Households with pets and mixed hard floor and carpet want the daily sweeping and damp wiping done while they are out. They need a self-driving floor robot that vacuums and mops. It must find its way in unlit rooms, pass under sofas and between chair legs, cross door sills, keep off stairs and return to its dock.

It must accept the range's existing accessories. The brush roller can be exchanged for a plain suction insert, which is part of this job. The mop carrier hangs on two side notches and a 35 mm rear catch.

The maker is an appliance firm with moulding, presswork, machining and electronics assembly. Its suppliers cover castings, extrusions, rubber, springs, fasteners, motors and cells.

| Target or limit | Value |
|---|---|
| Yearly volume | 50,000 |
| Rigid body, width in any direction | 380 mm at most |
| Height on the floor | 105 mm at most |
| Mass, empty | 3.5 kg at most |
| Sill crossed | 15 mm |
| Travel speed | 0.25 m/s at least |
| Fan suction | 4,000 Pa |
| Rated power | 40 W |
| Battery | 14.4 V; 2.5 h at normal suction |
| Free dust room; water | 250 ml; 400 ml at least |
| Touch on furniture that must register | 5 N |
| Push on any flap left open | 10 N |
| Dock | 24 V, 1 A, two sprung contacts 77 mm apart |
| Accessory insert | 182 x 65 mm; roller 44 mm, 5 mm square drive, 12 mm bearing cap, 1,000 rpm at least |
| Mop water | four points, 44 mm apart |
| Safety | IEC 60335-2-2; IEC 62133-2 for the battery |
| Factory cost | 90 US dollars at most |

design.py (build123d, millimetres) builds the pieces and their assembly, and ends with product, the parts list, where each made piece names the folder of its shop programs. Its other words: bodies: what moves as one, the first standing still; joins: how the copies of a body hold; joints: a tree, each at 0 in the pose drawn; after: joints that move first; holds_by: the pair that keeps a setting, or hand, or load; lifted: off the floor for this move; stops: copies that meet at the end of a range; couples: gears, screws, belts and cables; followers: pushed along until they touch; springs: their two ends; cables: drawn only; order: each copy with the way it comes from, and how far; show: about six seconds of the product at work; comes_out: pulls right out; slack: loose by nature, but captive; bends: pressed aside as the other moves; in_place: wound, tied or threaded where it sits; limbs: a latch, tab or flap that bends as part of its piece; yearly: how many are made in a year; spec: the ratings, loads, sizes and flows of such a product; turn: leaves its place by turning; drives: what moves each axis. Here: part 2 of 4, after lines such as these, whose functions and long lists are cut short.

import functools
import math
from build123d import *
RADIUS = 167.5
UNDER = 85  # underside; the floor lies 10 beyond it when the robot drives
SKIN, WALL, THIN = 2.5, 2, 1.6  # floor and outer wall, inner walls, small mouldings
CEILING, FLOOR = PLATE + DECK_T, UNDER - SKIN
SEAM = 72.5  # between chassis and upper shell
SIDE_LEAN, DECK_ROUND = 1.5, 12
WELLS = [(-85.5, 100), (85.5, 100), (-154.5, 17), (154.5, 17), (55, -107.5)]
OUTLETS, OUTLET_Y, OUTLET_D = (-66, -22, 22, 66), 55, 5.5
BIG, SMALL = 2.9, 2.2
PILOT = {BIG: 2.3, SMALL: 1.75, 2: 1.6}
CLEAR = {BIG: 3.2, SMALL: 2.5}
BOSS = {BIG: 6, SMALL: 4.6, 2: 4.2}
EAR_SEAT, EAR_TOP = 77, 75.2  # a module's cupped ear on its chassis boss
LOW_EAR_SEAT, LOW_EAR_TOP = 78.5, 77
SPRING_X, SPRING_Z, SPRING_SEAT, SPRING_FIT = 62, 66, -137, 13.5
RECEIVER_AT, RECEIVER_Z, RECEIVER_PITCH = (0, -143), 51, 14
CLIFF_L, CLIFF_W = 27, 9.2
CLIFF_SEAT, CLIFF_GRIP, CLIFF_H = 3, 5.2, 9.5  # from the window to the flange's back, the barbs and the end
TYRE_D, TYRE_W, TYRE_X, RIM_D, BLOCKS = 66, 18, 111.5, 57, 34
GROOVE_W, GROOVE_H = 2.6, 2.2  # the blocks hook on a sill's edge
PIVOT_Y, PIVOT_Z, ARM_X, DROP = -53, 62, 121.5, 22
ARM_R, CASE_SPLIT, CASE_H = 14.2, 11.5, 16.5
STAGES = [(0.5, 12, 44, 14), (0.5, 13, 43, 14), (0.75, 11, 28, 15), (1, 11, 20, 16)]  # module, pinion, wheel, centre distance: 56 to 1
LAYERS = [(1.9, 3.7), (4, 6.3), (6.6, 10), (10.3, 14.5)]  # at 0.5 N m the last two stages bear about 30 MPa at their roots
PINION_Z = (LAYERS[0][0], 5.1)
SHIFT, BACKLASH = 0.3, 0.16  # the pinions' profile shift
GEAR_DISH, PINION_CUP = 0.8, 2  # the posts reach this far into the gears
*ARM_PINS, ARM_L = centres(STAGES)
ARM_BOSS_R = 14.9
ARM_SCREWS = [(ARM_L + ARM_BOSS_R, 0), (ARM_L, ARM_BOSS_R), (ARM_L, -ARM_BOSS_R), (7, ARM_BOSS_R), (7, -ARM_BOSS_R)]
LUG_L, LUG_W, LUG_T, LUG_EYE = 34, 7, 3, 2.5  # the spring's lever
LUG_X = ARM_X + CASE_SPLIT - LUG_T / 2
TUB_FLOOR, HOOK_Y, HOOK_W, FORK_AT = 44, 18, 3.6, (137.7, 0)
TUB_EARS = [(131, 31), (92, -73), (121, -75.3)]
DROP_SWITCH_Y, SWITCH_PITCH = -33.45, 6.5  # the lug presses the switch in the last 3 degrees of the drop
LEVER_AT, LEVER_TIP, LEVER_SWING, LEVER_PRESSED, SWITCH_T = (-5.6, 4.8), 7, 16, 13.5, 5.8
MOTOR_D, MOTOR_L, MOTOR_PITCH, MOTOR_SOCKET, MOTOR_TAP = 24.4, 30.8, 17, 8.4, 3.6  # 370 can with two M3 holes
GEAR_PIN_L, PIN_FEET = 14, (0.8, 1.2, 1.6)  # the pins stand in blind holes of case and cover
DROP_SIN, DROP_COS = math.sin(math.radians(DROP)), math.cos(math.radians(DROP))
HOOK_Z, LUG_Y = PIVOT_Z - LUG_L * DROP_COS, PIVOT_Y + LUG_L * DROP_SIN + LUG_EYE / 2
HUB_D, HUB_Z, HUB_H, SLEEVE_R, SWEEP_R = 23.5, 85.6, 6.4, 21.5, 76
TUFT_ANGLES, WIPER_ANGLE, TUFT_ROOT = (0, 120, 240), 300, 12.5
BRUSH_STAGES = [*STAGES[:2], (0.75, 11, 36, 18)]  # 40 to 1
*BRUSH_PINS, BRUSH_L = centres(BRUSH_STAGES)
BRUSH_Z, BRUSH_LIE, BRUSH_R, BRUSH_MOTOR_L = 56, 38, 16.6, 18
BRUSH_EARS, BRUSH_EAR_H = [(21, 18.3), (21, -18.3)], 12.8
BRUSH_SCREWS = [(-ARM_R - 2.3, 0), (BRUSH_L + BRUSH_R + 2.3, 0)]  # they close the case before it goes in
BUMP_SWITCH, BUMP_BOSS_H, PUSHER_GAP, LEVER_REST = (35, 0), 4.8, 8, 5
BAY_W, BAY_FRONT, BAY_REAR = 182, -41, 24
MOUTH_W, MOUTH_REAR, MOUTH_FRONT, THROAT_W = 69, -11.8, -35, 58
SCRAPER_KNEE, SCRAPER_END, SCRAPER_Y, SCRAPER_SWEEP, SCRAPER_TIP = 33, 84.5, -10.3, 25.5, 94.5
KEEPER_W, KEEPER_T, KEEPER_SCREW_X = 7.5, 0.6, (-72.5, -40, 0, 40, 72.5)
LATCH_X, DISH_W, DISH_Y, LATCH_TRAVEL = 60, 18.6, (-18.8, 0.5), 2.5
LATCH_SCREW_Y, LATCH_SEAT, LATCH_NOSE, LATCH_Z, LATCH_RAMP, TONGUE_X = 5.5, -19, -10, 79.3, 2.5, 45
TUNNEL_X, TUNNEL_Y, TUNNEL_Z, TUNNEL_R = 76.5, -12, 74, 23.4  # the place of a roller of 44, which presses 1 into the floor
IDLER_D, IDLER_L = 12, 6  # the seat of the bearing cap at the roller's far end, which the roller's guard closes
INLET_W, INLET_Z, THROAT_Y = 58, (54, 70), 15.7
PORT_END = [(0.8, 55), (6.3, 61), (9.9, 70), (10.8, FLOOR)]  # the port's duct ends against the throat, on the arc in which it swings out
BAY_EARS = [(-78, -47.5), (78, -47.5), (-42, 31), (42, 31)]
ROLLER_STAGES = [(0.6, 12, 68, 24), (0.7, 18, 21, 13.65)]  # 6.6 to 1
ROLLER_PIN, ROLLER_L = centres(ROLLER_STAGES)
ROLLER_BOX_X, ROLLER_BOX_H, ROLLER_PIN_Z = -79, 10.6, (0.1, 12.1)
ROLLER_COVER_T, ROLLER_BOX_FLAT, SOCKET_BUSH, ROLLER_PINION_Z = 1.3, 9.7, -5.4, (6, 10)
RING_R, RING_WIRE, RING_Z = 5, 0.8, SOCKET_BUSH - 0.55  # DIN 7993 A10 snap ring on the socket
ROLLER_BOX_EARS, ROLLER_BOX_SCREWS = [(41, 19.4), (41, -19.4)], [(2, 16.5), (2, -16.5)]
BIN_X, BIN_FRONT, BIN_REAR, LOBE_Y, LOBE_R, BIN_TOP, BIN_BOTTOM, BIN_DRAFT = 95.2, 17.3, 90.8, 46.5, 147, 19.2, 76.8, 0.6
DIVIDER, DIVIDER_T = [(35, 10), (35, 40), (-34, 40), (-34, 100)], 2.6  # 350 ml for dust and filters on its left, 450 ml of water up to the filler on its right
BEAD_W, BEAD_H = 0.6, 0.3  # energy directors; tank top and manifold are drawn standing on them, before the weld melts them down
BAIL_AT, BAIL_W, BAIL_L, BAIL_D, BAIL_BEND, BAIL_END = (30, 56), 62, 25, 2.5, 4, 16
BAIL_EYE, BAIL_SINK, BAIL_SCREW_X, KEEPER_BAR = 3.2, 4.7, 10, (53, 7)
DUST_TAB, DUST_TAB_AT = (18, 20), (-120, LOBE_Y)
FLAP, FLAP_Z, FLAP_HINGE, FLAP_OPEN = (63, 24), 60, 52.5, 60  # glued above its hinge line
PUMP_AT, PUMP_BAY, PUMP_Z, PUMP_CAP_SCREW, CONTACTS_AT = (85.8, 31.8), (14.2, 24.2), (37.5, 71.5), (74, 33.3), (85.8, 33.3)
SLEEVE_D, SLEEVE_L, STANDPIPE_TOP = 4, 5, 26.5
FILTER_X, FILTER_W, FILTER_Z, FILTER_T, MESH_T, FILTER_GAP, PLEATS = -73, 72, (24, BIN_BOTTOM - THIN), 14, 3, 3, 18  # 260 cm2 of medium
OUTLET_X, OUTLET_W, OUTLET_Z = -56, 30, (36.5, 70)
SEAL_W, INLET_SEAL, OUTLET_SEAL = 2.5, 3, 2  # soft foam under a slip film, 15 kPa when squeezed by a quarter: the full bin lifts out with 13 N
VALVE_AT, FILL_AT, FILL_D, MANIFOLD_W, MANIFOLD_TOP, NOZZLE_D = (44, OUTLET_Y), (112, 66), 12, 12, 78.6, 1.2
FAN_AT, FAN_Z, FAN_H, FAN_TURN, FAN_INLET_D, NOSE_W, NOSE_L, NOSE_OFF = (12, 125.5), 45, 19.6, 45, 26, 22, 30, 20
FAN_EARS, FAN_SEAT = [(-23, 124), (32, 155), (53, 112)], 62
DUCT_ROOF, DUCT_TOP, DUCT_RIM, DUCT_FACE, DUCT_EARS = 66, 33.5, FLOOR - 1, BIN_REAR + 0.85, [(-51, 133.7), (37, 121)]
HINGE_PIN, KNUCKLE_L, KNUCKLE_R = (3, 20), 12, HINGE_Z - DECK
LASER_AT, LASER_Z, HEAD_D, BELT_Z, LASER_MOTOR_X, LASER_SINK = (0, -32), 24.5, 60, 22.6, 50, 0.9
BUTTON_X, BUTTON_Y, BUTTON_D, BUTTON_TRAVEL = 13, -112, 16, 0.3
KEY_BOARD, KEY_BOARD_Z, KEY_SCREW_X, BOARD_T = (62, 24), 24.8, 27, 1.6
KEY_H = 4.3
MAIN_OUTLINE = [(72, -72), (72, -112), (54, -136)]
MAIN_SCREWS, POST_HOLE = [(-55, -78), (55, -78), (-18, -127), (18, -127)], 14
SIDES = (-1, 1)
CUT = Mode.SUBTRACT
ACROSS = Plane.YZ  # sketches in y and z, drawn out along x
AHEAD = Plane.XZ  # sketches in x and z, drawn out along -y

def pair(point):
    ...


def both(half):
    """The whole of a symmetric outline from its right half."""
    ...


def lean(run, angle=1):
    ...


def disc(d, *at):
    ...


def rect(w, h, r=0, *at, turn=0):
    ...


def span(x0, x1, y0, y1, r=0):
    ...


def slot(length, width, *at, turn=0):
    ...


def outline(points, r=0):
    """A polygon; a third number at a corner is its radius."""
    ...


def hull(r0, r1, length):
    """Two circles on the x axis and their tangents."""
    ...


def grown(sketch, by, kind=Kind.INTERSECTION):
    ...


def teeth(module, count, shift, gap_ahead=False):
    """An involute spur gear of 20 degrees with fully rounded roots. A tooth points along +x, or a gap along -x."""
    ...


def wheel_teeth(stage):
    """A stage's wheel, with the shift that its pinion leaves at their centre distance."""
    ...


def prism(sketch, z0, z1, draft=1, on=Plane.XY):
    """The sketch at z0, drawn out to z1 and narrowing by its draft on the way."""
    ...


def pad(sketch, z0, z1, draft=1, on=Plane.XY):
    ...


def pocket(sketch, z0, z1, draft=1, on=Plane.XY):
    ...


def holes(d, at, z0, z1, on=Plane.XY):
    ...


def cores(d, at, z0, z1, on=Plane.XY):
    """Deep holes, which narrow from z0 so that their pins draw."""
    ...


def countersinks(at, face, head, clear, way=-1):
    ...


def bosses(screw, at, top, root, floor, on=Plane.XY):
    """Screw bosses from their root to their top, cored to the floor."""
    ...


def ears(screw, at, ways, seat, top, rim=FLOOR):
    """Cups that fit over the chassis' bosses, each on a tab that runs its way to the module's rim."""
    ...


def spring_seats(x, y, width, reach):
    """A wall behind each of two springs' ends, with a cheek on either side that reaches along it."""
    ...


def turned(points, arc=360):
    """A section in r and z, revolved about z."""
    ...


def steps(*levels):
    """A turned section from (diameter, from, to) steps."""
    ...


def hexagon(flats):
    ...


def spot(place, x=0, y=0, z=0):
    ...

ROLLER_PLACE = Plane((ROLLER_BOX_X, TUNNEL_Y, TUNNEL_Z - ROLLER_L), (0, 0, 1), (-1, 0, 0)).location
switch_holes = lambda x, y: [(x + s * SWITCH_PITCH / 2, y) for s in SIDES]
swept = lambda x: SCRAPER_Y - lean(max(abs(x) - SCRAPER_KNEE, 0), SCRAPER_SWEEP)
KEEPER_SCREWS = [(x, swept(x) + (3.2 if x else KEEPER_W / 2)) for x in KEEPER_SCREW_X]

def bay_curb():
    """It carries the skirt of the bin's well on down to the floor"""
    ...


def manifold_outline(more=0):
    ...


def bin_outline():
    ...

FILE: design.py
# Wheel modules
def shaft_section(d=2):
    return disc(d) - span(-2, 2, d - 1.35, 2)


def motor_seat():
    screws = [(0, s * MOTOR_PITCH / 2) for s in SIDES]
    pad(disc(5.6, *screws), THIN, WALL, 0)
    holes(6.6, [(0, 0)], 0, THIN)
    holes(3.2, screws, 0, WALL)


def gear_posts(pins, face, tops):
    """Bosses that space the gears. The case grips their pins, and the cover slips over them."""
    for x, top, foot in zip(pins, tops, PIN_FEET):
        pad(disc(4.4, (x, 0)), abs(face - THIN), top)
        pocket(disc(2.04 if face else 1.95, (x, 0)), foot + GEAR_PIN_L + 0.1 if face else foot, top, -0.6 if face else 0)
        countersinks([(x, 0)], top, 2.7, 2.1, 1 if face else -1)


CASE_POSTS = [low + GEAR_DISH - 0.15 for low, _ in LAYERS[:3]]
COVER_POSTS = [high + 0.35 - PINION_CUP * (k == 2) for k, (_, high) in enumerate(LAYERS[1:])]
TYRE_LOW = TYRE_X - TYRE_W / 2 - ARM_X  # the wheel's inboard face, along the axle
BUSH_Z, OUTER_BUSH_Z = (-1.5, 6.5), (13, 16)  # the inner bush is pressed in up to its flange
KNURL_Z = (BUSH_Z[1] + 0.2, OUTER_BUSH_Z[0] - 0.2)


@functools.cache
def make_right_gear_case():
    with BuildPart() as p:
        pad(hull(ARM_R, ARM_R, ARM_L), CASE_SPLIT, 0, 0.7)
        pad(disc(2 * ARM_R - 0.4), 0, -7, 0.7)
        pad(outline([(LUG_W / 2, -9), (LUG_W / 2, -LUG_L - LUG_W / 2, 3), (-LUG_W / 2 + 0.6, -LUG_L - LUG_W / 2, 3), (-9, -9)]), CASE_SPLIT, CASE_SPLIT - LUG_T, 0)
        pocket(hull(ARM_R - THIN, ARM_R - THIN, ARM_L), CASE_SPLIT, THIN, 0.7)
        pad(disc(5.4, *ARM_SCREWS), CASE_SPLIT, 0, 0.7)
        pocket(disc(MOTOR_D + 0.4), -7, 0, 0.7)
        pad(disc(11, (ARM_L, 0)), THIN, BUSH_Z[1] - 0.3)
        holes(7.92, [(ARM_L, 0)], BUSH_Z[1], 0)
        countersinks([(ARM_L, 0)], 0, 8.7, 7.92, 1)
        cores(PILOT[SMALL], ARM_SCREWS, CASE_SPLIT, 1.2)
        holes(LUG_EYE, [(0, -LUG_L)], CASE_SPLIT, CASE_SPLIT - LUG_T)
        gear_posts(ARM_PINS, 0, CASE_POSTS)
        motor_seat()
    return p.part


def make_left_gear_case():
    with BuildPart() as p:
        add(mirror(make_right_gear_case(), Plane.XZ, mode=Mode.PRIVATE))
    return p.part


def make_gear_cover():
    inner = CASE_H - THIN
    with BuildPart() as p:
        pad(hull(ARM_R, ARM_R, ARM_L), CASE_SPLIT, CASE_H)
        pocket(hull(ARM_R - THIN, ARM_R - THIN, ARM_L), CASE_SPLIT, inner)
        pad(disc(5.4, *ARM_SCREWS), CASE_SPLIT, CASE_H - 1.9)
        pad(disc(6.7, *ARM_SCREWS) & hull(ARM_R - 0.5, ARM_R - 0.5, ARM_L), CASE_SPLIT, inner)
        pocket(disc(4.7, *ARM_SCREWS), CASE_H, CASE_H - 1.9)
        pad(rect(6, 1.4, 0, *[(21, s * (ARM_R - THIN - 0.65)) for s in SIDES]) + rect(1.4, 2, 0, (THIN + 0.7 - ARM_R, 0)), inner, CASE_SPLIT - 4, 2)  # pilots, which enter the case before the last pin meets its hole
        pad(disc(9), CASE_H, CASE_H + 0.7)
        pad(disc(6.05), CASE_H + 0.7, CASE_H + 3.2)
        pocket(disc(3), inner, CASE_H + 1.8)
        pad(disc(10, (ARM_L, 0)), OUTER_BUSH_Z[0], CASE_H + 0.7, 0.6)
        holes(6.93, [(ARM_L, 0)], *OUTER_BUSH_Z)
        countersinks([(ARM_L, 0)], OUTER_BUSH_Z[0], 7.5, 6.93, 1)
        cores(CLEAR[SMALL], ARM_SCREWS, CASE_SPLIT, CASE_H)
        gear_posts(ARM_PINS, CASE_H, COVER_POSTS)
    return p.part


def motor_pinion(stage, low, high):
    """It is pressed on up to the end of the shaft's flat."""
    with BuildPart() as p:
        pad(teeth(*stage[:2], SHIFT), low, high, 0)
        pocket(shaft_section(1.95), low, high, 0)
        pocket(shaft_section(1.95), low + 0.3, low, -25)
    return p.part


def make_pinion():
    return motor_pinion(STAGES[0], *PINION_Z)


def compound_gear(k):
    """The wheel of stage k with the pinion of the next."""
    (module, _, count, _), (low, high), top = STAGES[k], LAYERS[k], LAYERS[k + 1][1] + 0.2
    with BuildPart() as p:
        pad(wheel_teeth(STAGES[k]), low, high, 0)
        pad(teeth(*STAGES[k + 1][:2], SHIFT), high, top, 0)
        pocket(disc(module * count - 5), low, low + GEAR_DISH, 0)
        if k == 2:
            pocket(disc(5), top, top - PINION_CUP, 0)
        holes(2.2, [(0, 0)], low, top)
        countersinks([(0, 0)], low + GEAR_DISH, 2.6, 2.2, 1)
    return p.part


def make_first_gear():
    return compound_gear(0)


def make_second_gear():
    return compound_gear(1)


def make_third_gear():
    return compound_gear(2)


def make_axle_gear():
    with BuildPart() as p:
        pad(wheel_teeth(STAGES[3]), *LAYERS[3], 0)
        pad(disc(8), LAYERS[3][0], KNURL_Z[0])
        pocket(disc(11), LAYERS[3][1], KNURL_Z[1], 0)
        holes(3.95, [(0, 0)], *KNURL_Z)
        countersinks([(0, 0)], KNURL_Z[0], 4.5, 3.95, 1)
    return p.part


AXLE_HEAD, AXLE_FLATS, AXLE_END = TYRE_LOW + 3, 7, OUTER_BUSH_Z[1] - 0.4


def make_axle():
    with BuildPart() as p:
        add(turned([(0, AXLE_HEAD), (2.5, AXLE_HEAD), (2.5, KNURL_Z[0] - 0.9), (2, KNURL_Z[0] - 0.05), (2, AXLE_END - 0.3), (1.7, AXLE_END), (0, AXLE_END)]))
        pad(hexagon(AXLE_FLATS), TYRE_LOW, AXLE_HEAD, 0)
    return p.part


def make_wheel():
    r, low, high = RIM_D / 2, TYRE_LOW, TYRE_LOW + TYRE_W
    with BuildPart() as p:
        add(turned([(2.64, low), (r - 0.2, low), (r, high), (r - THIN, high), (r - THIN - 0.2, low + WALL), (6, low + WALL), (5.9, AXLE_HEAD + 1.8), (4.6, AXLE_HEAD + 1.8), (4.4, BUSH_Z[0] - 0.2), (2.46, BUSH_Z[0] - 0.2), (2.46, high - 4.7), (2.64, AXLE_HEAD)]))
        with PolarLocations(0, 6):
            pad(span(4.2, r - 1, -0.7, 0.7), low + WALL, high - 3, 0.7)
        pocket(hexagon(AXLE_FLATS - 0.06), low, AXLE_HEAD, 0)
    return p.part


def make_tyre():
    r, low, high = TYRE_D / 2, TYRE_LOW, TYRE_LOW + TYRE_W
    mid, step = (low + high) / 2, 360 / BLOCKS
    with BuildPart() as p:
        add(turned([(RIM_D / 2 - 0.2, low), (r - 0.5, low, 1), (r, mid - 1.3), (r - 0.4, mid - 1.3), (r - 0.4, mid + 1.3), (r, mid + 1.3), (r - 0.5, high, 1), (RIM_D / 2, high)]))
        for way, face in ((-1, low), (1, high)):
            groove = prism(span(r - GROOVE_H, r + 1, -GROOVE_W / 2, GROOVE_W / 2), mid + way * 1.3, face + way, -1)[0]
            add([Rot(0, 0, step * (k + way / 4)) * groove for k in range(BLOCKS)], mode=CUT)
    return p.part


def tub_notches():
    """The arm's two bearings, and the rim cut back for the cliff sensor."""
    bearing = lambda d: disc(d, (PIVOT_Y, PIVOT_Z)) + outline(both([(d / 2, PIVOT_Z), (d / 2 + 0.4, FLOOR + 1)])).moved(Pos(PIVOT_Y, 0))
    cuts = prism(bearing(2 * ARM_R - 0.15), 118, 121.4, 0, ACROSS) + prism(bearing(6.3), 138.4, 142, 0, ACROSS)
    return cuts + prism(outline([(143, -30), (137.5, -30), (137.5, -62), (127, -66.5), (127, -72), (143, -72)]), FLOOR + 1, 70)


def hook_window():
    return prism(span(LUG_X - HOOK_W / 2 - 0.2, LUG_X + HOOK_W / 2 + 0.2, HOOK_Y + HOOK_W, HOOK_Y + HOOK_W + 2.2), TUB_FLOOR + 1, HOOK_Z - 1.5, 0.5)


@functools.cache
def make_right_wheel_housing():
    def hood(t):
        side = disc(80 - 2 * t, (3.5, 64.5)) + span(-45, 50, 64.5, FLOOR)
        return prism(span(98.7 + t, 123.8 - t, -36.3 + t, 43.3 - t, 3 - t), FLOOR, 20, 0.5)[0] & prism(side, 90, 130, 0, ACROSS)[0]

    box = lambda t: prism(span(119 + t, 141 - t, -70 + t, 26.2 - t, 3 - t), FLOOR, TUB_FLOOR - WALL * (not t), 0.5)[0]
    outside = TUB_FLOOR - WALL
    stop = PIVOT_Y + LUG_W / 2 / DROP_COS + lean(PIVOT_Z - outside, DROP)
    with BuildPart() as p:
        add([hood(0), box(0)])
        pad(span(92, 120, -72, -67.8), FLOOR, FLOOR - 2.8, 0)
        ears(BIG, TUB_EARS, (-90, 45, 90), EAR_SEAT, EAR_TOP)
        add([hood(1.8), box(1.8)], mode=CUT)
        # The arm's stops, the switch's bosses, the spring's hook with its buttress, and a fork for the loom
        pad(rect(15, 4, 0, (130, PIVOT_Y + ARM_L)), TUB_FLOOR, PIVOT_Z - ARM_BOSS_R - 2.7, 0)
        bosses(2, switch_holes(LUG_X, DROP_SWITCH_Y), TUB_FLOOR + 3, TUB_FLOOR, outside)
        pad(span(LUG_X - HOOK_W / 2, LUG_X + HOOK_W / 2, HOOK_Y - 0.1, HOOK_Y + HOOK_W + 2), outside, HOOK_Z - 3.4, 0.5)
        pad(span(LUG_X - 0.9, LUG_X + 0.9, HOOK_Y - 10, HOOK_Y + 1), outside, HOOK_Z + 4, 0.5)
        pad(rect(1.4, 6, 0, *[(FORK_AT[0] + s * 2.1, FORK_AT[1]) for s in SIDES]), outside, outside - 6, 0.5)
        pocket(span(LUG_X - 2.2, LUG_X + 2.2, PIVOT_Y - 8.5, stop), outside, TUB_FLOOR, 0)
        add([*tub_notches(), *hook_window()], mode=CUT)
    return p.part


def make_left_wheel_housing():
    with BuildPart() as p:
        add(mirror(make_right_wheel_housing(), Plane.YZ, mode=Mode.PRIVATE))
    return p.part


# Side brushes
COLLAR_END, SQUARE_Z, SQUARE = HUB_Z - 1 - BRUSH_Z, (HUB_Z - BRUSH_Z, HUB_Z - BRUSH_Z + 4.4), 4.8


def brush_ears():
    """Two for the chassis' screws, and a lug at each end for the case's own."""
    return slot(9.4, 5.4, *[(x, y - math.copysign(2, y)) for x, y in BRUSH_EARS], turn=90) + slot(9.4, 5.4, *[(x - math.copysign(2, x), y) for x, y in BRUSH_SCREWS])


def hub_catches(z):
    """The hub's two beads, which click into grooves of the square shaft."""
    section = lambda s: outline([(s * x, z + h) for x, h in ((SQUARE / 2, 0.5), (SQUARE / 2 - 0.35, 0.9), (SQUARE / 2 - 0.35, 1.7), (SQUARE / 2, 2.1), (SQUARE / 2 + 1, 2.1), (SQUARE / 2 + 1, 0.5))])
    return [prism(section(s), -SQUARE / 2, SQUARE / 2, 0, AHEAD)[0] for s in SIDES]


def make_brush_case():
    with BuildPart() as p:
        pad(hull(ARM_R, BRUSH_R, BRUSH_L), CASE_SPLIT, 0)
        pad(brush_ears(), CASE_SPLIT, CASE_SPLIT - 2.5, 0)
        pad(disc(5.2, *BRUSH_SCREWS), CASE_SPLIT, CASE_SPLIT - 5.5)
        bosses(2, switch_holes(*BUMP_SWITCH), -BUMP_BOSS_H, 0, -0.2)
        pocket(hull(ARM_R - THIN, BRUSH_R - THIN, BRUSH_L), CASE_SPLIT, THIN)
        pad(disc(9.4, (BRUSH_L, 0)), THIN, LAYERS[2][0] - 0.2)
        cores(6.3, [(BRUSH_L, 0)], LAYERS[2][0], THIN)
        holes(CLEAR[SMALL], BRUSH_EARS, CASE_SPLIT, CASE_SPLIT - 2.5)
        cores(PILOT[SMALL], BRUSH_SCREWS, CASE_SPLIT, CASE_SPLIT - 5.5)
        gear_posts(BRUSH_PINS, 0, CASE_POSTS)
        motor_seat()
    return p.part


def make_brush_cover():
    inner, thrust = CASE_H - THIN, LAYERS[2][1] + 0.3
    with BuildPart() as p:
        pad(hull(ARM_R, BRUSH_R, BRUSH_L), CASE_SPLIT, CASE_H)
        pad(brush_ears(), CASE_SPLIT, BRUSH_EAR_H, 0)
        pocket(hull(ARM_R - THIN, BRUSH_R - THIN, BRUSH_L), CASE_SPLIT, inner)
        pad(disc(11.4, (BRUSH_L, 0)), inner, thrust)
        pad(disc(13.8, (BRUSH_L, 0)), CASE_H, COLLAR_END, 0.7)
        pocket(disc(8.6, (BRUSH_L, 0)), thrust, COLLAR_END - 2.5)
        cores(7.35, [(BRUSH_L, 0)], COLLAR_END - 2.5, COLLAR_END)
        holes(CLEAR[SMALL], BRUSH_EARS + BRUSH_SCREWS, CASE_SPLIT, BRUSH_EAR_H)
        gear_posts(BRUSH_PINS, CASE_H, COVER_POSTS)
    return p.part


def make_brush_gear():
    (module, _, count, _), (low, high) = BRUSH_STAGES[2], LAYERS[2]
    with BuildPart() as p:
        pad(wheel_teeth(BRUSH_STAGES[2]), low, high, 0)
        pad(disc(6), low, 3, 0.5)
        pad(disc(7.35), high, SQUARE_Z[0], 0.5)
        pad(rect(SQUARE, SQUARE, 0.5), *SQUARE_Z, 0)
        chamfer(p.faces().sort_by(Axis.Z)[-1].outer_wire().edges(), 0.3)
        add(hub_catches(SQUARE_Z[0]), mode=CUT)
        pocket(disc(module * count - 5) - disc(11), high, high - 1, 0)
        pocket(disc(3.6), 3, SQUARE_Z[0] - 2, 0.5)
        holes(2, [(0, 0)], SQUARE_Z[0] - 2, SQUARE_Z[1])
    return p.part


def make_felt_seal():
    with BuildPart() as p:
        extrude(disc(13.6) - disc(7.3), 1)
    return p.part


def make_brush_hub():
    r, mid = HUB_D / 2, HUB_H / 2
    sleeve = lambda angle, d0, d1, end: Rot(0, 0, angle) * prism(disc(d0, (0, mid)), r - 2.5, end, math.degrees(math.atan2(d0 - d1, 2 * (end - r + 2.5))), ACROSS)[0]
    with BuildPart() as p:
        add(turned([(0, 0), (r - 0.15, 0), (r, mid), (r - 0.15, HUB_H, 1), (0, HUB_H)]))
        add([sleeve(a, 6.3, 5.8, SLEEVE_R) for a in TUFT_ANGLES])
        wedge = Rot(0, 0, WIPER_ANGLE) * outline([(5, -6.8), (16.5, -3), (16.5, 3), (5, 6.8)])
        pad(wedge, mid, HUB_H + 0.3, 8)
        pad(wedge, mid, 0.3, 8)
        pocket(disc(HUB_D - 3.6), 0, HUB_H - 1.8)
        pad(disc(9.4), HUB_H - 1.8, 0)
        pocket(rect(SQUARE, SQUARE, 0.5), 0, HUB_H - 1.8, 0)
        add(hub_catches(0))
        add([Rot(0, 0, a) * prism(disc(3.6, (0, mid)), TUFT_ROOT, SLEEVE_R + 1, 0, ACROSS)[0] for a in (*TUFT_ANGLES, WIPER_ANGLE)], mode=CUT)
    return p.part


def fan_of_bristles(start, end, spread, count, tilt):
    edge = lambda k, x: (k / count - 0.5) * (3.2 + (spread - 3.2) * (x - start) / (end - start))
    split, points = start + (end - start) * 0.3, [(0, -1.6)]
    for k in range(count):
        points += [(end - start, edge(k + 0.17, end)), (end - start, edge(k + 0.83, end)), (split - start, edge(k + 1, split))]
    return Location((start, 0, HUB_H / 2), (0, -tilt, 0)) * prism(outline([*points[:-1], (0, 1.6)]), -0.6, 0.6, 0)[0]


def make_long_tuft():
    with BuildPart() as p:
        pad(disc(3.6, (0, HUB_H / 2)), TUFT_ROOT, SLEEVE_R + 4, 0, ACROSS)
        add([fan_of_bristles(SLEEVE_R + 1, SWEEP_R, 9.5, 7, 8), Pos(0, 0, -0.7) * fan_of_bristles(SLEEVE_R + 1.5, SWEEP_R - 1, 8, 6, 6)])
    return p.part


def make_short_tuft():
    with BuildPart() as p:
        pad(disc(3.6, (0, HUB_H / 2)), TUFT_ROOT, 17.5, 0, ACROSS)
        pad(outline([(17, -1.6), (23, -3), (23, 3), (17, 1.6)]), HUB_H / 2 - 0.8, HUB_H / 2 + 0.8, 0)
    return p.part


# Cleaning bay
def bay_outline(more=0):
    return outline(both([(BAY_W / 2 + more, BAY_REAR + more, 5), (BAY_W / 2 + more, BAY_FRONT - more, 2)]))

def inlet_sketch(more=0):
    return span(-INLET_W / 2 - more, INLET_W / 2 + more, INLET_Z[0] - more, INLET_Z[1] + more, 2 + more)


def throat_window():
    return prism(inlet_sketch(-0.15), -TUNNEL_Y - 8, -THROAT_Y - 25, -0.6, AHEAD)[0]


ROLLER_BOSSES = [spot(ROLLER_PLACE, *e)[1:] for e in ROLLER_BOX_EARS]


def make_roller_housing():
    def tunnel(t):
        side = disc(2 * (TUNNEL_R + t), (TUNNEL_Y, TUNNEL_Z + 0.4)) + span(-45, 20, TUNNEL_Z + 0.4, FLOOR)
        return prism(rect(2 * (TUNNEL_X + t), 2 * (TUNNEL_R + t) - 0.2, 0, (0, TUNNEL_Y)), FLOOR, 45)[0] & prism(side, -90, 90, 0, ACROSS)[0]

    def idler(t):
        side = disc(IDLER_D + 2 * t, (TUNNEL_Y, TUNNEL_Z)) + outline(both([(IDLER_D / 2 + t, TUNNEL_Z), (IDLER_D / 2 + t + 0.3, FLOOR)])).moved(Pos(TUNNEL_Y, 0))
        return prism(span(TUNNEL_X - 1, TUNNEL_X + IDLER_L + t, -30, 10), FLOOR, 60)[0] & prism(side, 60, 90, 0, ACROSS)[0]

    throat = lambda t, top: prism(span(-31.4 - t, 31.4 + t, TUNNEL_Y, THROAT_Y - 1.8 + t), FLOOR, top, BIN_DRAFT)[0]
    curb = (bay_curb() & span(-BAY_W / 2 - 2, BAY_W / 2 + 2, 0, BAY_REAR)) - rect(64, 60) - rect(3, 60, 0, (CONTACTS_AT[0] + 1.5, 0))  # with a gap for the pump's leads
    channels = lambda t: rect(13 + 2 * t, 24 + 2 * t, 0, *pair((LATCH_X, 15))) + rect(15 + 2 * t, 9 + 2 * t, 0, *pair((TONGUE_X, BAY_FRONT + 2.15)))
    with BuildPart() as p:
        pad(span(-TUNNEL_X - 1.8, BAY_W / 2 + 2, BAY_FRONT - 3, BAY_REAR + 2, 1), FLOOR, FLOOR - WALL, 0)
        pad(span(-BAY_W / 2 - 2, -TUNNEL_X, BIN_FRONT - 3.3, BAY_REAR + 2), FLOOR, FLOOR - WALL, 0)
        pad(curb, FLOOR - WALL, SEAM + 0.2, 0.6)
        add([tunnel(1.8), idler(1.8), throat(1.8, INLET_Z[0] - 3)])
        pad(channels(THIN), FLOOR, LATCH_Z - 0.3 - THIN)
        ears(SMALL, BAY_EARS, (90, 90, -90, -90), LOW_EAR_SEAT, LOW_EAR_TOP)
        bosses(SMALL, ROLLER_BOSSES, ROLLER_BOX_X - ROLLER_BOX_H + WALL, -TUNNEL_X - 0.5, -TUNNEL_X - 2, ACROSS)
        add([tunnel(0), idler(0), throat(0, INLET_Z[1] + 1.8)], mode=CUT)
        pocket(channels(0), FLOOR, LATCH_Z - 0.3)
        add(throat_window(), mode=CUT)
        holes(14.3, [(TUNNEL_Y, TUNNEL_Z)], -TUNNEL_X + 1, -TUNNEL_X - 3, ACROSS)
    return p.part


def roller_box_outline(t=0):
    return (hull(13 - t, 23 - t, ROLLER_PIN) + disc(20.4 - 2 * t, (ROLLER_L, 0))) & span(-20, ROLLER_L + ROLLER_BOX_FLAT - 0.75 * t, -30, 30)


def make_roller_case():
    with BuildPart() as p:
        pad(roller_box_outline(), ROLLER_BOX_H, 0, 0.7)
        pad(Sketch() + [slot(12, 6, (x - 2.1, y - math.copysign(2.1, y)), turn=math.copysign(45, y)) for x, y in ROLLER_BOX_EARS], ROLLER_BOX_H, ROLLER_BOX_H - WALL, 0)
        pad(disc(5.4, *ROLLER_BOX_SCREWS), ROLLER_BOX_H, 0, 0.7)
        pocket(roller_box_outline(THIN), ROLLER_BOX_H, THIN, 0.7)
        pad(disc(14, (ROLLER_L, 0)), 0, SOCKET_BUSH)
        cores(10.35, [(ROLLER_L, 0)], THIN, SOCKET_BUSH)
        pad(disc(5, (ROLLER_PIN, 0)), 0, -0.7, 0)
        holes(1.95, [(ROLLER_PIN, 0)], ROLLER_PIN_Z[0], THIN)
        holes(CLEAR[SMALL], ROLLER_BOX_EARS, ROLLER_BOX_H, ROLLER_BOX_H - WALL)
        cores(PILOT[SMALL], ROLLER_BOX_SCREWS, ROLLER_BOX_H, 1.2)
        motor_seat()
    return p.part


def make_roller_cover():
    with BuildPart() as p:
        lugs = [slot(12, 6, (x - 2.1, y - math.copysign(2.1, y)), turn=math.copysign(45, y)) for x, y in ROLLER_BOX_EARS]
        pad(roller_box_outline() + disc(5.4, *ROLLER_BOX_SCREWS) + lugs, ROLLER_BOX_H, ROLLER_BOX_H + ROLLER_COVER_T, 0)
        pad(disc(5, (ROLLER_PIN, 0)), ROLLER_BOX_H - 1.1, ROLLER_PIN_Z[1] + 0.9, 0)
        holes(2.05, [(ROLLER_PIN, 0)], 0, ROLLER_PIN_Z[1] + 0.1)
        holes(CLEAR[SMALL], ROLLER_BOX_EARS + ROLLER_BOX_SCREWS, ROLLER_BOX_H, ROLLER_BOX_H + ROLLER_COVER_T)
    return p.part


def make_roller_pinion():
    return motor_pinion(ROLLER_STAGES[0], *ROLLER_PINION_Z)


def make_roller_gear():
    (module, _, count, _), (next_module, next_count, *_) = ROLLER_STAGES
    with BuildPart() as p:
        pad(wheel_teeth(ROLLER_STAGES[0]), 6.3, 9.3, 0)
        pad(teeth(next_module, next_count, 0), 1.8, 6.3, 0)
        pocket(disc(module * count - 6) - disc(5), 9.3, 8.1, 0)
        pocket(disc(8.2) - disc(5), 1.8, 6.3)
        holes(2.2, [(0, 0)], 1.8, 9.3)
    return p.part


def make_roller_socket():
    (module, _, count, _), end = ROLLER_STAGES[1], SOCKET_BUSH - 1.8
    with BuildPart() as p:
        pad(teeth(module, count, 0, True), 1.8, 6, 0)
        pad(disc(10.15), 1.8, end, 0.5)
        pocket(disc(11) - disc(2 * RING_R - RING_WIRE), RING_Z - RING_WIRE / 2 - 0.05, RING_Z + RING_WIRE / 2 + 0.05, 0)
        pocket(rect(5.4, 5.4, 0.5), end, 4.4, 0.6)
    return p.part


def port_duct(t=0):
    """The room of the duct from the mouth to the bay's throat, or with t its wall."""
    side = outline([(-25.5 - t, FLOOR + 1), (-24.5 - t, 58.5 - t, 17 + t), (THROAT_Y, 56 - t), (THROAT_Y, FLOOR + 1)])
    plan = outline(both([(THROAT_W / 2 + t + 0.4, THROAT_Y + 2), (THROAT_W / 2 + t - 0.3, -30)]))
    return prism(side, -40, 40, 0, ACROSS)[0] & prism(plan, FLOOR, 50)[0]


def behind_port():
    return prism(outline([(PORT_END[0][0], 50), *PORT_END, (60, FLOOR), (60, 50)]), -THROAT_W / 2 - 3, THROAT_W / 2 + 3, 0, ACROSS)[0]


def port_floor():
    """It carries the mouth's rear wall up to the sill of the bin's inlet, so that the duct keeps its section all the way"""
    rear, sill = MOUTH_REAR - 0.2, INLET_Z[1]
    section = outline([(rear, FLOOR), (rear, UNDER - 6), (rear - 0.15, sill - 0.3), (THROAT_Y, sill), (THROAT_Y, sill + 1.4), (rear + THIN, sill + 1.7, 1), (rear + THIN, FLOOR)])
    return prism(section, -40, 40, 0, ACROSS)[0] & port_duct(0.8)


def mouth(t=0):
    with BuildPart() as p:
        top = outline(both([(MOUTH_W / 2 + t, MOUTH_REAR + t), (MOUTH_W / 2 - 4 + t, MOUTH_FRONT - t)]))
        low = outline(both([(THROAT_W / 2 - 0.4 + t, MOUTH_REAR - 0.2 + t), (THROAT_W / 2 - 0.6 + t, -25 - t)]))
        loft([Pos(0, 0, UNDER - t) * top, Pos(0, 0, UNDER - 6 - t) * low], ruled=True)
    return p.part


def gear_case_relief():
    """Room for the roller's gear case in the back of the plate"""
    return prism(span(-BAY_W / 2, ROLLER_BOX_X + 1, TUNNEL_Y - 15, TUNNEL_Y + 15), FLOOR, TUNNEL_Z + ROLLER_BOX_FLAT + 0.1, 0)


def make_suction_plate():
    with BuildPart() as p:
        pad(bay_outline(), FLOOR, UNDER, 0)
        add([port_duct(THIN), mouth(1.4)])
        add([port_duct(), mouth()], mode=CUT)
        pocket(span(-THROAT_W / 2 + 0.6, THROAT_W / 2 - 0.6, -24.9, MOUTH_REAR - 0.2), UNDER, UNDER - 8, 0)
        add(port_floor())
        add(behind_port(), mode=CUT)
        add(gear_case_relief(), mode=CUT)
        # Tongues, bosses and the latches' guides
        pad(rect(14, 5, 1, *pair((TONGUE_X, BAY_FRONT + 0.3))), FLOOR, FLOOR - 1.8, 0)
        pad(span(-2.3, 2.3, MOUTH_REAR - 0.2, KEEPER_SCREWS[2][1]), FLOOR, FLOOR - 3, 0)
        pad(disc(BOSS[SMALL], *KEEPER_SCREWS), FLOOR, FLOOR - 3, 0)
        holes(PILOT[SMALL], KEEPER_SCREWS, UNDER, FLOOR - 3)
        bosses(SMALL, pair((LATCH_X, LATCH_SCREW_Y)), LATCH_Z - 0.2, FLOOR, UNDER - 0.9)
        pad(spring_seats(LATCH_X, LATCH_SEAT, 4.4, 2.5), FLOOR, FLOOR - 5, 0.5)
        # Finger dishes with the latches' windows
        for x, _ in pair((LATCH_X, 0)):
            pocket(outline([(x + s * DISH_W / 2, y, r) for s, y, r in ((-1, DISH_Y[0], 9), (1, DISH_Y[0], 9), (1, DISH_Y[1], 5), (-1, DISH_Y[1], 5))]), UNDER, UNDER - 1, 15)
        pocket(rect(16.4, 5.4 + LATCH_TRAVEL, 2.6, *pair((LATCH_X, -3.2 - LATCH_TRAVEL / 2))), UNDER - 1, FLOOR, 0)
    return p.part


def make_latch():
    top, tip = FLOOR - 0.1, BAY_REAR + 2.2
    with BuildPart() as p:
        pad(span(-6, 6, 0, tip) + span(-9, 9, LATCH_NOSE, 1.5, 1), LATCH_Z, top, 0)
        pad(span(-1, 1, LATCH_NOSE - 3, LATCH_NOSE), LATCH_Z, LATCH_Z + 1.9, 0)
        pad(slot(16, 5, (0, -3.2)), top, UNDER + 2, 2)
        fillet(p.faces().sort_by(Axis.Z)[-1].edges(), 1.2)
        pocket(slot(13, 2, (0, -3.2)), LATCH_Z, UNDER + 0.3)
        pocket(slot(BOSS[SMALL] + LATCH_TRAVEL + 0.1, BOSS[SMALL] + 0.4, (0, LATCH_SCREW_Y + LATCH_TRAVEL / 2), turn=90), LATCH_Z, top, 0)
        pocket(outline([(tip - LATCH_RAMP, LATCH_Z), (tip, LATCH_Z), (tip, LATCH_Z + LATCH_RAMP)]), -7, 7, 0, ACROSS)
    return p.part


def scraper_band(front, rear, knee=0, radius=0):
    """A band along the scraper's line, between two offsets to the rear."""
    ahead = [(SCRAPER_END, swept(SCRAPER_END) + front), (SCRAPER_KNEE, SCRAPER_Y + front)]
    astern = [(SCRAPER_END, swept(SCRAPER_END) + rear - knee / 2, radius), (SCRAPER_KNEE - knee, SCRAPER_Y + rear)]
    return outline([*both(ahead), *reversed(both(astern))])


def keeper_outline():
    return scraper_band(0, KEEPER_W, 2, 4) - disc(DISH_W + 0.4, *pair((LATCH_X, DISH_Y[0] + DISH_W / 2)))


def make_scraper():
    with BuildPart() as p:
        pad(keeper_outline() + scraper_band(-1.4, 0), UNDER, UNDER + 1, 0)
        pad(scraper_band(-1.4, 0), UNDER + 1, SCRAPER_TIP, 1.5)
        holes(CLEAR[SMALL], KEEPER_SCREWS, UNDER, UNDER + 1)
    return p.part


def make_retaining_strip():
    with BuildPart() as p:
        extrude(keeper_outline(), KEEPER_T)
        holes(CLEAR[SMALL], KEEPER_SCREWS, 0, KEEPER_T)
    return p.part


# Bin, tank and air path
def outlet_sketch(more=0):
    return span(OUTLET_X - OUTLET_W / 2 - more, OUTLET_X + OUTLET_W / 2 + more, OUTLET_Z[0] - more, OUTLET_Z[1] + more, 2 + more)


def bin_side(side, gap):
    """The plan on one side of the divider: -1 for dust, 1 for water."""
    return grown(outline(DIVIDER + [(side * 160, 100), (side * 160, 10)]), -gap)


def bin_room(side, less=0):
    """The plan of the dust room or the tank."""
    return grown(bin_outline(), -THIN - less) & bin_side(side, DIVIDER_T / 2 + less)


def pump_cap_outline(more=0):
    return rect(PUMP_BAY[0] + more, PUMP_BAY[1] + more, 2.5, PUMP_AT) + slot(16, 8 + more, (PUMP_CAP_SCREW[0] + 4 - more / 2, PUMP_CAP_SCREW[1]))


def filter_face(z):
    """Where the mesh's dusty side stands."""
    return BIN_REAR - THIN - lean(z - BIN_TOP, BIN_DRAFT) - FILTER_GAP - FILTER_T - MESH_T


FLAP_SEAT = BIN_FRONT + lean(BIN_BOTTOM - BIN_TOP, BIN_DRAFT) + 2.4


def make_bin():
    floor, wall, lip = BIN_BOTTOM - THIN, BIN_REAR - THIN, filter_face(BIN_BOTTOM - THIN) - 0.05
    front, rear = BIN_FRONT + lean(BIN_BOTTOM - BIN_TOP, BIN_DRAFT), BIN_REAR - lean(BIN_BOTTOM - BIN_TOP, BIN_DRAFT)
    with BuildPart() as p:
        pad(bin_outline(), BIN_TOP, BIN_BOTTOM, BIN_DRAFT)
        for side in SIDES:
            pocket(bin_room(side), BIN_TOP, floor, BIN_DRAFT)
        for side in SIDES:  # the filters' rails
            x, t = FILTER_X + side * (FILTER_W / 2 + 0.2), side * 1.9
            pad(outline([(x, wall + 0.5), (x, lip), (x - side * 3, lip), (x - side * 3, lip - 2), (x + t, lip - 2), (x + t, wall + 0.5)]), floor, FILTER_Z[0] + 2, 0.5)
        # The windows, a stiff seat for the inlet's flap, and a lead-in for each gasket
        pad(span(-FLAP[0] / 2 - 1, DIVIDER[0][0], front + 0.3, FLAP_SEAT), floor, FLAP_Z - FLAP[1] / 2 - 0.5, BIN_DRAFT)
        pocket(inlet_sketch(), -BIN_FRONT + 1, -BIN_FRONT - 5, 0, AHEAD)
        pocket(outlet_sketch(), -BIN_REAR - 1, -BIN_REAR + 4, 0, AHEAD)
        for x, width, y, way in ((0, INLET_W, front, 1), (OUTLET_X, OUTLET_W, rear, -1)):
            pocket(outline([(y - way, BIN_BOTTOM - 3), (y + way * 1.4, BIN_BOTTOM), (y - way, BIN_BOTTOM)]), x - width / 2 - 5, x + width / 2 + 5, 0, ACROSS)
        # The pump's dry bay opens to the outside; its air rises through a standpipe to a check valve
        pad(rect(PUMP_BAY[0] + 2, PUMP_BAY[1] + 2, 3.2, PUMP_AT) + span(PUMP_AT[0], BIN_X - 1.2, front + 0.2, PUMP_AT[1] + PUMP_BAY[1] / 2 + 1, 3), floor, PUMP_Z[0] - THIN, 0.5)
        pad(slot(16, 10.6, (PUMP_CAP_SCREW[0] + 2.7, PUMP_CAP_SCREW[1])), floor, floor - THIN, 0)
        pad(disc(BOSS[SMALL], PUMP_CAP_SCREW), floor, floor - 6.8, 0.6)
        pad(disc(6.2, PUMP_AT), PUMP_Z[0], PUMP_Z[0] - SLEEVE_L - 1.2)
        pad(disc(4.6, PUMP_AT), PUMP_Z[0], STANDPIPE_TOP, 0.6)
        pocket(rect(*PUMP_BAY, 2.5, PUMP_AT), BIN_BOTTOM, PUMP_Z[0], 0.55)
        pocket(pump_cap_outline(), BIN_BOTTOM, floor, 0)
        cores(PILOT[SMALL], [PUMP_CAP_SCREW], floor, floor - 5.6)
        cores(SLEEVE_D - 0.3, [PUMP_AT], PUMP_Z[0], PUMP_Z[0] - SLEEVE_L)
        cores(2.2, [PUMP_AT], STANDPIPE_TOP, PUMP_Z[0] - SLEEVE_L)
        # The valve's seat, and dimples over two screw heads
        holes(6, [VALVE_AT], floor, BIN_BOTTOM)
        pad(disc(9.6, *BAY_EARS[2:]), floor, floor - WALL)
        pocket(disc(6.6, *BAY_EARS[2:]), BIN_BOTTOM, BIN_BOTTOM - WALL)
    return p.part


def bin_lid(side, gap, less, height):
    """A plate that stops so far short of the divider's middle, and a lip so far inside the walls."""
    pad(bin_outline() & bin_side(side, gap), BIN_TOP, BIN_TOP - THIN, 0)
    pad(bin_room(side, less) - bin_room(side, less + 1.2), BIN_TOP, BIN_TOP + height, 0)


def weld_bead(inner, face):
    """An energy director round a room, on the face that is welded."""
    pad(grown(inner, 0.5 + BEAD_W) - grown(inner, 0.5), face, face + BEAD_H, 40)


LIP_GAP, LIP_H, FIN_T = 3, 3, 0.8


def make_dust_lid():
    y, z = filter_face(FILTER_Z[0]) - 0.05, FILTER_Z[0]
    with BuildPart() as p:
        bin_lid(-1, 0.7, LIP_GAP, LIP_H)
        pad(rect(*DUST_TAB, 3, DUST_TAB_AT), BIN_TOP, BIN_TOP - THIN, 0)
        pad(outline([(y + 9, BIN_TOP), (y + 8.9, z - 0.2), (y, z - 0.2), (y - 0.03, z + 1.5), (y - 1.1, z + 4), (y - 2.2, z + 4), (y - 4, BIN_TOP)]), FILTER_X - 0.8, FILTER_X + 0.8, 0, ACROSS)  # keeps the filters down, and on their gasket
    return p.part


def make_lid_seal():
    """A soft fin of 40 Shore A that folds back on the walls; its drag of about 15 N keeps the dust lid on."""
    with BuildPart() as p:
        pad(bin_room(-1, LIP_GAP - 0.9), BIN_TOP + LIP_H - FIN_T, BIN_TOP, 0)
        pad(bin_room(-1, -0.35), BIN_TOP + LIP_H - FIN_T, BIN_TOP + LIP_H, 0)
        pocket(bin_room(-1, LIP_GAP), BIN_TOP, BIN_TOP + LIP_H, 0)
    return p.part


BAIL_FLOOR = BIN_TOP - THIN + BAIL_SINK
BAIL_SCREWS = [(BAIL_AT[0] + s * BAIL_SCREW_X, BAIL_AT[1]) for s in SIDES]


def make_tank_top():
    top, (x, y) = BIN_TOP - THIN, BAIL_AT
    recess = lambda more: slot(28 + more, 19 + more, (FILL_AT[0] - 4, FILL_AT[1]))
    bed = lambda t: span(x - BAIL_W / 2 - 2.5 - t, x + BAIL_W / 2 + 2.5 + t, y - 5 - t, y + BAIL_L + 2.5 + t, 5 + t)
    dish = lambda t: span(x - 14 - t, x + 14 + t, y + BAIL_L - 16 - t, y + BAIL_L + 2 + t, 6 + t)
    with BuildPart() as p:
        bin_lid(1, -0.5, 0.1, 2.5)
        weld_bead(bin_room(1), BIN_TOP)
        pad(recess(2 * THIN), BIN_TOP, BIN_TOP + THIN, 0)
        pocket(recess(0), top, BIN_TOP, 0)
        holes(FILL_D, [FILL_AT], BIN_TOP, BIN_TOP + THIN)
        # The bail's bed, with a dish for a finger and two blind bosses
        pad(bed(THIN), BIN_TOP, BAIL_FLOOR + THIN)
        pad(dish(THIN), BAIL_FLOOR, BAIL_FLOOR + 3 + THIN)
        pad(disc(BOSS[SMALL], *BAIL_SCREWS), BAIL_FLOOR, BAIL_FLOOR + 7.2, 0.6)
        pocket(bed(0), top, BAIL_FLOOR)
        pocket(dish(0), BAIL_FLOOR, BAIL_FLOOR + 3)
        cores(PILOT[SMALL], BAIL_SCREWS, BAIL_FLOOR, BAIL_FLOOR + 6)
    return p.part


def make_bail():
    """The bin's folding handle; its two ends are its pivots."""
    with BuildPart() as p:
        with BuildLine() as wire:
            FilletPolyline(*both([(BAIL_END, 0), (BAIL_W / 2, 0), (BAIL_W / 2, BAIL_L)]), radius=BAIL_BEND)
        sweep(Plane(wire.wire() @ 0, z_dir=wire.wire() % 0) * disc(BAIL_D), wire.wire())
    return p.part


def bail_eyes():
    section = disc(BAIL_EYE, (0, -BAIL_EYE / 2)) + span(-BAIL_EYE / 2, BAIL_EYE / 2, -BAIL_EYE / 2, 0)
    return [s for side in SIDES for s in prism(section, side * (BAIL_END - 0.5), side * KEEPER_BAR[0] / 2, 0, ACROSS)]


def make_bail_keeper():
    height = BAIL_SINK - 0.2
    with BuildPart() as p:
        pad(rect(*KEEPER_BAR, 1.5), 0, -height)
        add(bail_eyes(), mode=CUT)
        pocket(rect(12, 3.6, 1), 0, THIN - height)
        cores(CLEAR[SMALL] + 0.1, pair((BAIL_SCREW_X, 0)), 0, -height)
        countersinks(pair((BAIL_SCREW_X, 0)), -height, 4.4, CLEAR[SMALL], 1)
    return p.part


def make_inlet_flap():
    """The air lifts it; at rest it lies on its seat and keeps the dirt in."""
    with BuildPart() as p:
        extrude(rect(*FLAP, 2), 0.5)
    return p.part


def make_tank_plug():
    r, seat = FILL_D / 2 + 0.3, BIN_TOP + THIN
    with BuildPart() as p:
        add(turned([(0, BIN_TOP - 1.4), (8.5, BIN_TOP - 1.4), (8.5, BIN_TOP), (r, BIN_TOP), (r, seat), (r + 0.3, seat + 0.5), (r - 0.7, seat + 2.2), (r - 1.9, seat + 2.2), (r - 2, BIN_TOP + 0.3), (0, BIN_TOP + 0.3)]))
        pad(slot(12, 7, (8, 0)), BIN_TOP, BIN_TOP - 1.4, 0)
    return p.part


def make_pump_cap():
    floor = BIN_BOTTOM - THIN
    with BuildPart() as p:
        pad(pump_cap_outline(-0.3), floor, BIN_BOTTOM, 0)
        pad(rect(1.3, 6, 0, *[(PUMP_AT[0] + s * 5, PUMP_AT[1]) for s in SIDES]), floor, PUMP_Z[1])
        pad(rect(6, 1.3, 0, *[(PUMP_AT[0], PUMP_AT[1] + s * 10.2) for s in SIDES]), floor, PUMP_Z[1] - 4)
        pocket(rect(5.1, 11.1, 0, CONTACTS_AT), floor, BIN_BOTTOM, 0)
        holes(1.5, [(PUMP_AT[0], PUMP_AT[1] - 7.5)], floor, BIN_BOTTOM)  # the pump draws its air here
        holes(CLEAR[SMALL], [PUMP_CAP_SCREW], floor, BIN_BOTTOM)
        countersinks([PUMP_CAP_SCREW], BIN_BOTTOM, 4.4, CLEAR[SMALL])
    return p.part


def make_nozzle():
    """Its narrow bore shares the water among the four outlets."""
    r = OUTLET_D / 2 + 0.25
    with BuildPart() as p:
        add(turned([(NOZZLE_D / 2, FLOOR - 0.8), (3.7, FLOOR - 0.8), (3.7, FLOOR), (r, FLOOR), (r, FLOOR + 1.2), (r - 0.4, FLOOR + 1.6), (NOZZLE_D / 2, FLOOR + 1.6)]))
    return p.part


def make_manifold():
    channel, tip = manifold_outline(-3.8), BIN_BOTTOM - 1.7
    with BuildPart() as p:
        pad(manifold_outline(), FLOOR, MANIFOLD_TOP)
        pocket(channel, FLOOR, MANIFOLD_TOP + 1.4)
        weld_bead(channel, FLOOR)
        # The tank's valve seals round this spigot, wherever the bin comes to rest
        add(Pos(*VALVE_AT) * turned([(0, tip), (1.45, tip), (1.75, tip + 0.8), (1.8, MANIFOLD_TOP), (0, MANIFOLD_TOP)]))
        cores(1.7, [VALVE_AT], MANIFOLD_TOP + 1.4, tip)
    return p.part


def make_inlet_gasket():
    with BuildPart() as p:
        extrude(inlet_sketch(SEAL_W) - inlet_sketch(), INLET_SEAL)
    return p.part


def make_outlet_gasket():
    with BuildPart() as p:
        extrude(outlet_sketch(SEAL_W) - outlet_sketch(), OUTLET_SEAL)
    return p.part


def make_filter_gasket():
    """It stands the filter off the wall, so that air from its whole face reaches the window."""
    frame = lambda less: span(less - FILTER_W / 2, FILTER_W / 2 - less, FILTER_Z[0] - FILTER_Z[1] + less, -less, 1.5)
    with BuildPart() as p:
        extrude(frame(0.3) - frame(3.8), FILTER_GAP + 1)
    return p.part


def make_fan_gasket():
    with BuildPart() as p:
        extrude(disc(FAN_INLET_D + 8) - disc(FAN_INLET_D), 2)
    return p.part


def duct_plans(more=0):
    """The high chamber behind the bin, and the low one under the fan."""
    left, right = OUTLET_X - OUTLET_W / 2 - 6, OUTLET_X + OUTLET_W / 2 + 6
    plans = span(left, right, DUCT_FACE, 111, 3), outline([(left + 1, 100), (left + 1, 112), (-22, 143), (30.5, 143), (30.5, 96), (right - 6, 96)], 2.8)
    return [grown(plan, more) if more else plan for plan in plans]


def make_duct_gasket():
    with BuildPart() as p:
        extrude(Sketch() + duct_plans(0.7) - duct_plans(-THIN - 0.7), 1.5)
    return p.part


def make_fan_duct():
    high, low = duct_plans()
    with BuildPart() as p:
        pad(high, DUCT_RIM, DUCT_TOP, BIN_DRAFT)
        pad(low, DUCT_RIM, DUCT_ROOF)
        ears(BIG, DUCT_EARS, (-60, 180), EAR_SEAT, EAR_TOP, DUCT_RIM)
        pocket(grown(high, -THIN), DUCT_RIM, DUCT_TOP + THIN, BIN_DRAFT)
        pocket(grown(low, -THIN), DUCT_RIM, DUCT_ROOF + THIN)
        pad(disc(BOSS[SMALL], FAN_EARS[0]), DUCT_ROOF + THIN, DUCT_ROOF + 3.5, 0)
        bosses(SMALL, FAN_EARS[:1], FAN_SEAT, DUCT_ROOF, DUCT_ROOF + 2.3)
        holes(FAN_INLET_D, [FAN_AT], DUCT_ROOF, DUCT_ROOF + THIN)
        pocket(outlet_sketch(), -DUCT_FACE + 1, -DUCT_FACE - 4, 0, AHEAD)
    return p.part


def inside_rear_wall():
    """The room within the rear wall, as the exhaust duct lies in it."""
    wall = lambda z: (RADIUS - SKIN - 0.3 + lean(z - SEAM, SIDE_LEAN), z)
    return EXHAUST.inverse() * turned([(0, 0), wall(0), wall(2 * SEAM), (0, 2 * SEAM)])


def make_exhaust_duct():
    """It flares from the fan's nose to the slots of the rear wall, and its end follows that wall."""
    sections = [(0, NOSE_W + 0.1, FAN_H + 0.1, 0), (4, NOSE_W + 0.2, FAN_H + 0.2, 0), (20, 34, 31, -3.8), (46, 36, 31.6, -3.8)]  # along, width, height, toward the underside
    flare = lambda t: loft([Pos(0, y, z) * rect(w + 2 * t, h + 2 * t, 1 + t) for z, w, h, y in sections], ruled=True, mode=Mode.PRIVATE)
    with BuildPart() as p:
        add(flare(THIN))
        add(flare(0), mode=CUT)
        add(inside_rear_wall(), mode=Mode.INTERSECT)
    return p.part


# Boards
def make_main_board():
    """Seen from its parts' side, so that the board's y is the robot's -y."""
    flipped = lambda points: [(x, -y) for x, y in points]
    with BuildPart() as p:
        extrude(outline(flipped(both(MAIN_OUTLINE))), BOARD_T)
        holes(CLEAR[BIG], flipped(MAIN_SCREWS), 0, BOARD_T)
        holes(POST_HOLE, flipped(WELLS[-1:]), 0, BOARD_T)
    return p.part


def make_button_board():
    with BuildPart() as p:
        extrude(rect(*KEY_BOARD), BOARD_T)
        holes(CLEAR[SMALL], pair((KEY_SCREW_X, 0)), 0, BOARD_T)
    return p.part


# The wheel spring's hooks bear in the lug's eye and behind the housing's post
WHEEL_SPRING = dict(wire=0.7, outer=7, active_coils=31, free_length=32, initial_tension=2, fitted_length=round(HOOK_Y + HOOK_W - LUG_Y, 1), ends="hooks")
BUMPER_SPRING = dict(wire=0.45, outer=6, active_coils=7, free_length=18, fitted_length=SPRING_FIT, ends="closed")
LATCH_SPRING = dict(wire=0.4, outer=4, active_coils=7, free_length=12, fitted_length=LATCH_NOSE - LATCH_SEAT, ends="closed")


def coil(wire, outer, fitted_length, **_):
    with BuildPart() as p:
        extrude(disc(outer) - disc(outer - 2 * wire), fitted_length)
    return p.part


def make_wheel_spring():
    return coil(**WHEEL_SPRING)


def make_bumper_spring():
    return coil(**BUMPER_SPRING)


def make_latch_spring():
    return coil(**LATCH_SPRING)


# Bought parts
def cross_recess(d, top):
    with BuildPart() as p:
        for turn in (0, 90):
            extrude(Rot(0, 0, turn) * (AHEAD * outline(both([(0.52 * d, top + 0.1), (0.12 * d, top - 0.45 * d)]))), 0.11 * d, both=True)
    return p.part


@functools.cache
def make_tapping_screw(d, length):
    with BuildPart() as p:
        add(turned([(0, -length), (0.1 * d, -length), (d / 2, 0.8 * d - length), (d / 2, 0), (0.95 * d, 0), (0.95 * d, 0.45 * d), (0.62 * d, 0.83 * d), (0, 0.83 * d)]))
        add(cross_recess(d, 0.83 * d), mode=CUT)
    return p.part


@functools.cache
def make_countersunk_screw(d, length, head):
    with BuildPart() as p:
        add(turned([(0, -length), (0.1 * d, -length), (d / 2, 0.8 * d - length), (d / 2, (d - head) / 2), (head / 2, 0), (0, 0)]))
        add(cross_recess(d, 0), mode=CUT)
    return p.part


@functools.cache
def make_machine_screw(d, length, head, height):
    with BuildPart() as p:
        add(turned([(0, -length), (0.38 * d, -length), (d / 2, 0.12 * d - length), (d / 2, 0), (head / 2, 0), (head / 2, 0.43 * height), (0.29 * head, height), (0, height)]))
        add(cross_recess(d, height), mode=CUT)
    return p.part


@functools.cache
def make_pin(d, length):
    with BuildPart() as p:
        extrude(disc(d), length)
        chamfer(p.edges().filter_by(GeomType.CIRCLE), d / 10)
    return p.part


@functools.cache
def make_grooved_pin():
    """ISO 8745: over half its length three grooves raise it by 0.15, of which the lid's plastic gives way to most"""
    with BuildPart() as p:
        d, length = HINGE_PIN
        add(steps((d + 0.04, 0, length / 2), (d, length / 2, length)))
    return p.part


@functools.cache
def make_ring(bore, d, length):
    with BuildPart() as p:
        extrude(disc(d) - disc(bore) if bore else disc(d), length)
    return p.part


def make_flanged_bush():
    with BuildPart() as p:
        add(steps((11, BUSH_Z[0], 0), (8, 0, BUSH_Z[1])))
        holes(5.05, [(0, 0)], *BUSH_Z)
    return p.part


def make_snap_ring():
    with BuildPart() as p:
        revolve(Plane.XZ * disc(RING_WIRE, (RING_R, 0)), Axis.Z, 335)
    return p.part


def make_e_clip():
    with BuildPart() as p:
        extrude(disc(7) - disc(3.2) - outline([(0, -1.35), (4, -1.5), (4, 1.5), (0, 1.35)][::-1]), 0.6)
    return p.part


def make_motor_can(length, pitch=MOTOR_PITCH, tap=3, encoder=False):
    with BuildPart() as p:
        add(steps((8, -length - 1.5, -length), (MOTOR_D, -length, 0), (6.4, 0, 1.5)))
        if encoder:  # Hall board with its socket
            pad(disc(MOTOR_D - 1), -length - 1.5, -length - 3, 0)
            pad(rect(4.5, 14, 0, (-MOTOR_SOCKET, 0)), -length - 3, -length - 8, 0)
        else:
            pad(rect(4.5, 6, 0, (-MOTOR_SOCKET, 0)), -length, -length - 2, 0)
        pocket(disc(MOTOR_D - 7), -4, 2 - length, 0)
        holes(2.06, [(0, 0)], 2, -length - 4)
        holes(tap, [(0, s * pitch / 2) for s in SIDES], 0, -MOTOR_TAP)
    return p.part


def make_motor_rotor(length, shaft, flat=LAYERS[0][0], encoder=False, pulley=False):
    with BuildPart() as p:
        add(steps((2, -length - (3.6 if encoder else 1.4), 2.2 - length), (MOTOR_D - 7.6, 2.2 - length, -4.2), (2, -4.2, flat)))
        pad(shaft_section(), flat, shaft, 0)
        if encoder:  # eight-pole magnet disc
            pad(disc(11), -length - 3.6, -length - 6.1, 0)
        if pulley:
            z = LASER_Z + WALL - BELT_Z
            add(turned([(0, z - 1.7), (6, z - 1.7), (6, z - 1.2), (5, z - 0.6), (5, z + 0.6), (6, z + 1.2), (6, z + 1.7), (0, z + 1.7)]))
    return p.part


def make_switch():
    with BuildPart() as p:
        extrude(span(-6.4, 6.4, -1.7, 4.8), SWITCH_T)
        pad(rect(0.9, 3, 0, *[(x, -3.2) for x in (-5.08, 0, 5.08)]), 2.7, 3.1, 0)
        holes(2.2, switch_holes(0, 0), 0, SWITCH_T)
    return p.part


def make_switch_lever():
    with BuildPart() as p:
        pad(outline([LEVER_AT, (-5.4, 5.05), (LEVER_TIP, 8.8), (LEVER_TIP, 9.1), (-5.8, 5.25)]), 0.9, 4.9, 0)
    return p.part


def make_key():
    with BuildPart() as p:
        extrude(rect(6, 6), 3.4)
        holes(3.6, [(0, 0)], 3.4, 2.4)
    return p.part


def make_key_plunger():
    with BuildPart() as p:
        pad(disc(3.4), 2.4 + BUTTON_TRAVEL, KEY_H, 0)
    return p.part


def make_cliff_sensor():
    with BuildPart() as p:
        pad(rect(CLIFF_L, CLIFF_W, 1.9), -0.2, -CLIFF_SEAT, 0)
        pad(rect(CLIFF_L - 1.7, CLIFF_W - 1.7, 1.1), -CLIFF_SEAT, -CLIFF_H, 0)
        for s in SIDES:
            x = s * (CLIFF_L / 2 - 0.85)
            pad(outline([(x, -CLIFF_GRIP - 0.1), (x + s * 0.6, -CLIFF_GRIP - 0.1), (x, -CLIFF_GRIP - 2.5)]), -2, 2, 0, AHEAD)
        pocket(rect(10.5, 6.6, 1, *pair((6.6, 0))), -0.2, -1.6, 5)
        add(Pos(-7.5, 0, -3) * Solid.make_sphere(2.6))
    return p.part

def make_dock_receiver():
    with BuildPart() as p:
        pad(span(-10, 10, -9, 3, 1), 0, -THIN, 0)
        pad(span(-7, 7, -13, -5.5, 1), 0, -8, 0)
        pad(disc(4.5, *pair((3.5, -4))), 13, 14.5, 15, AHEAD)
        holes(CLEAR[SMALL], pair((RECEIVER_PITCH / 2, 0)), 0, -THIN)
    return p.part
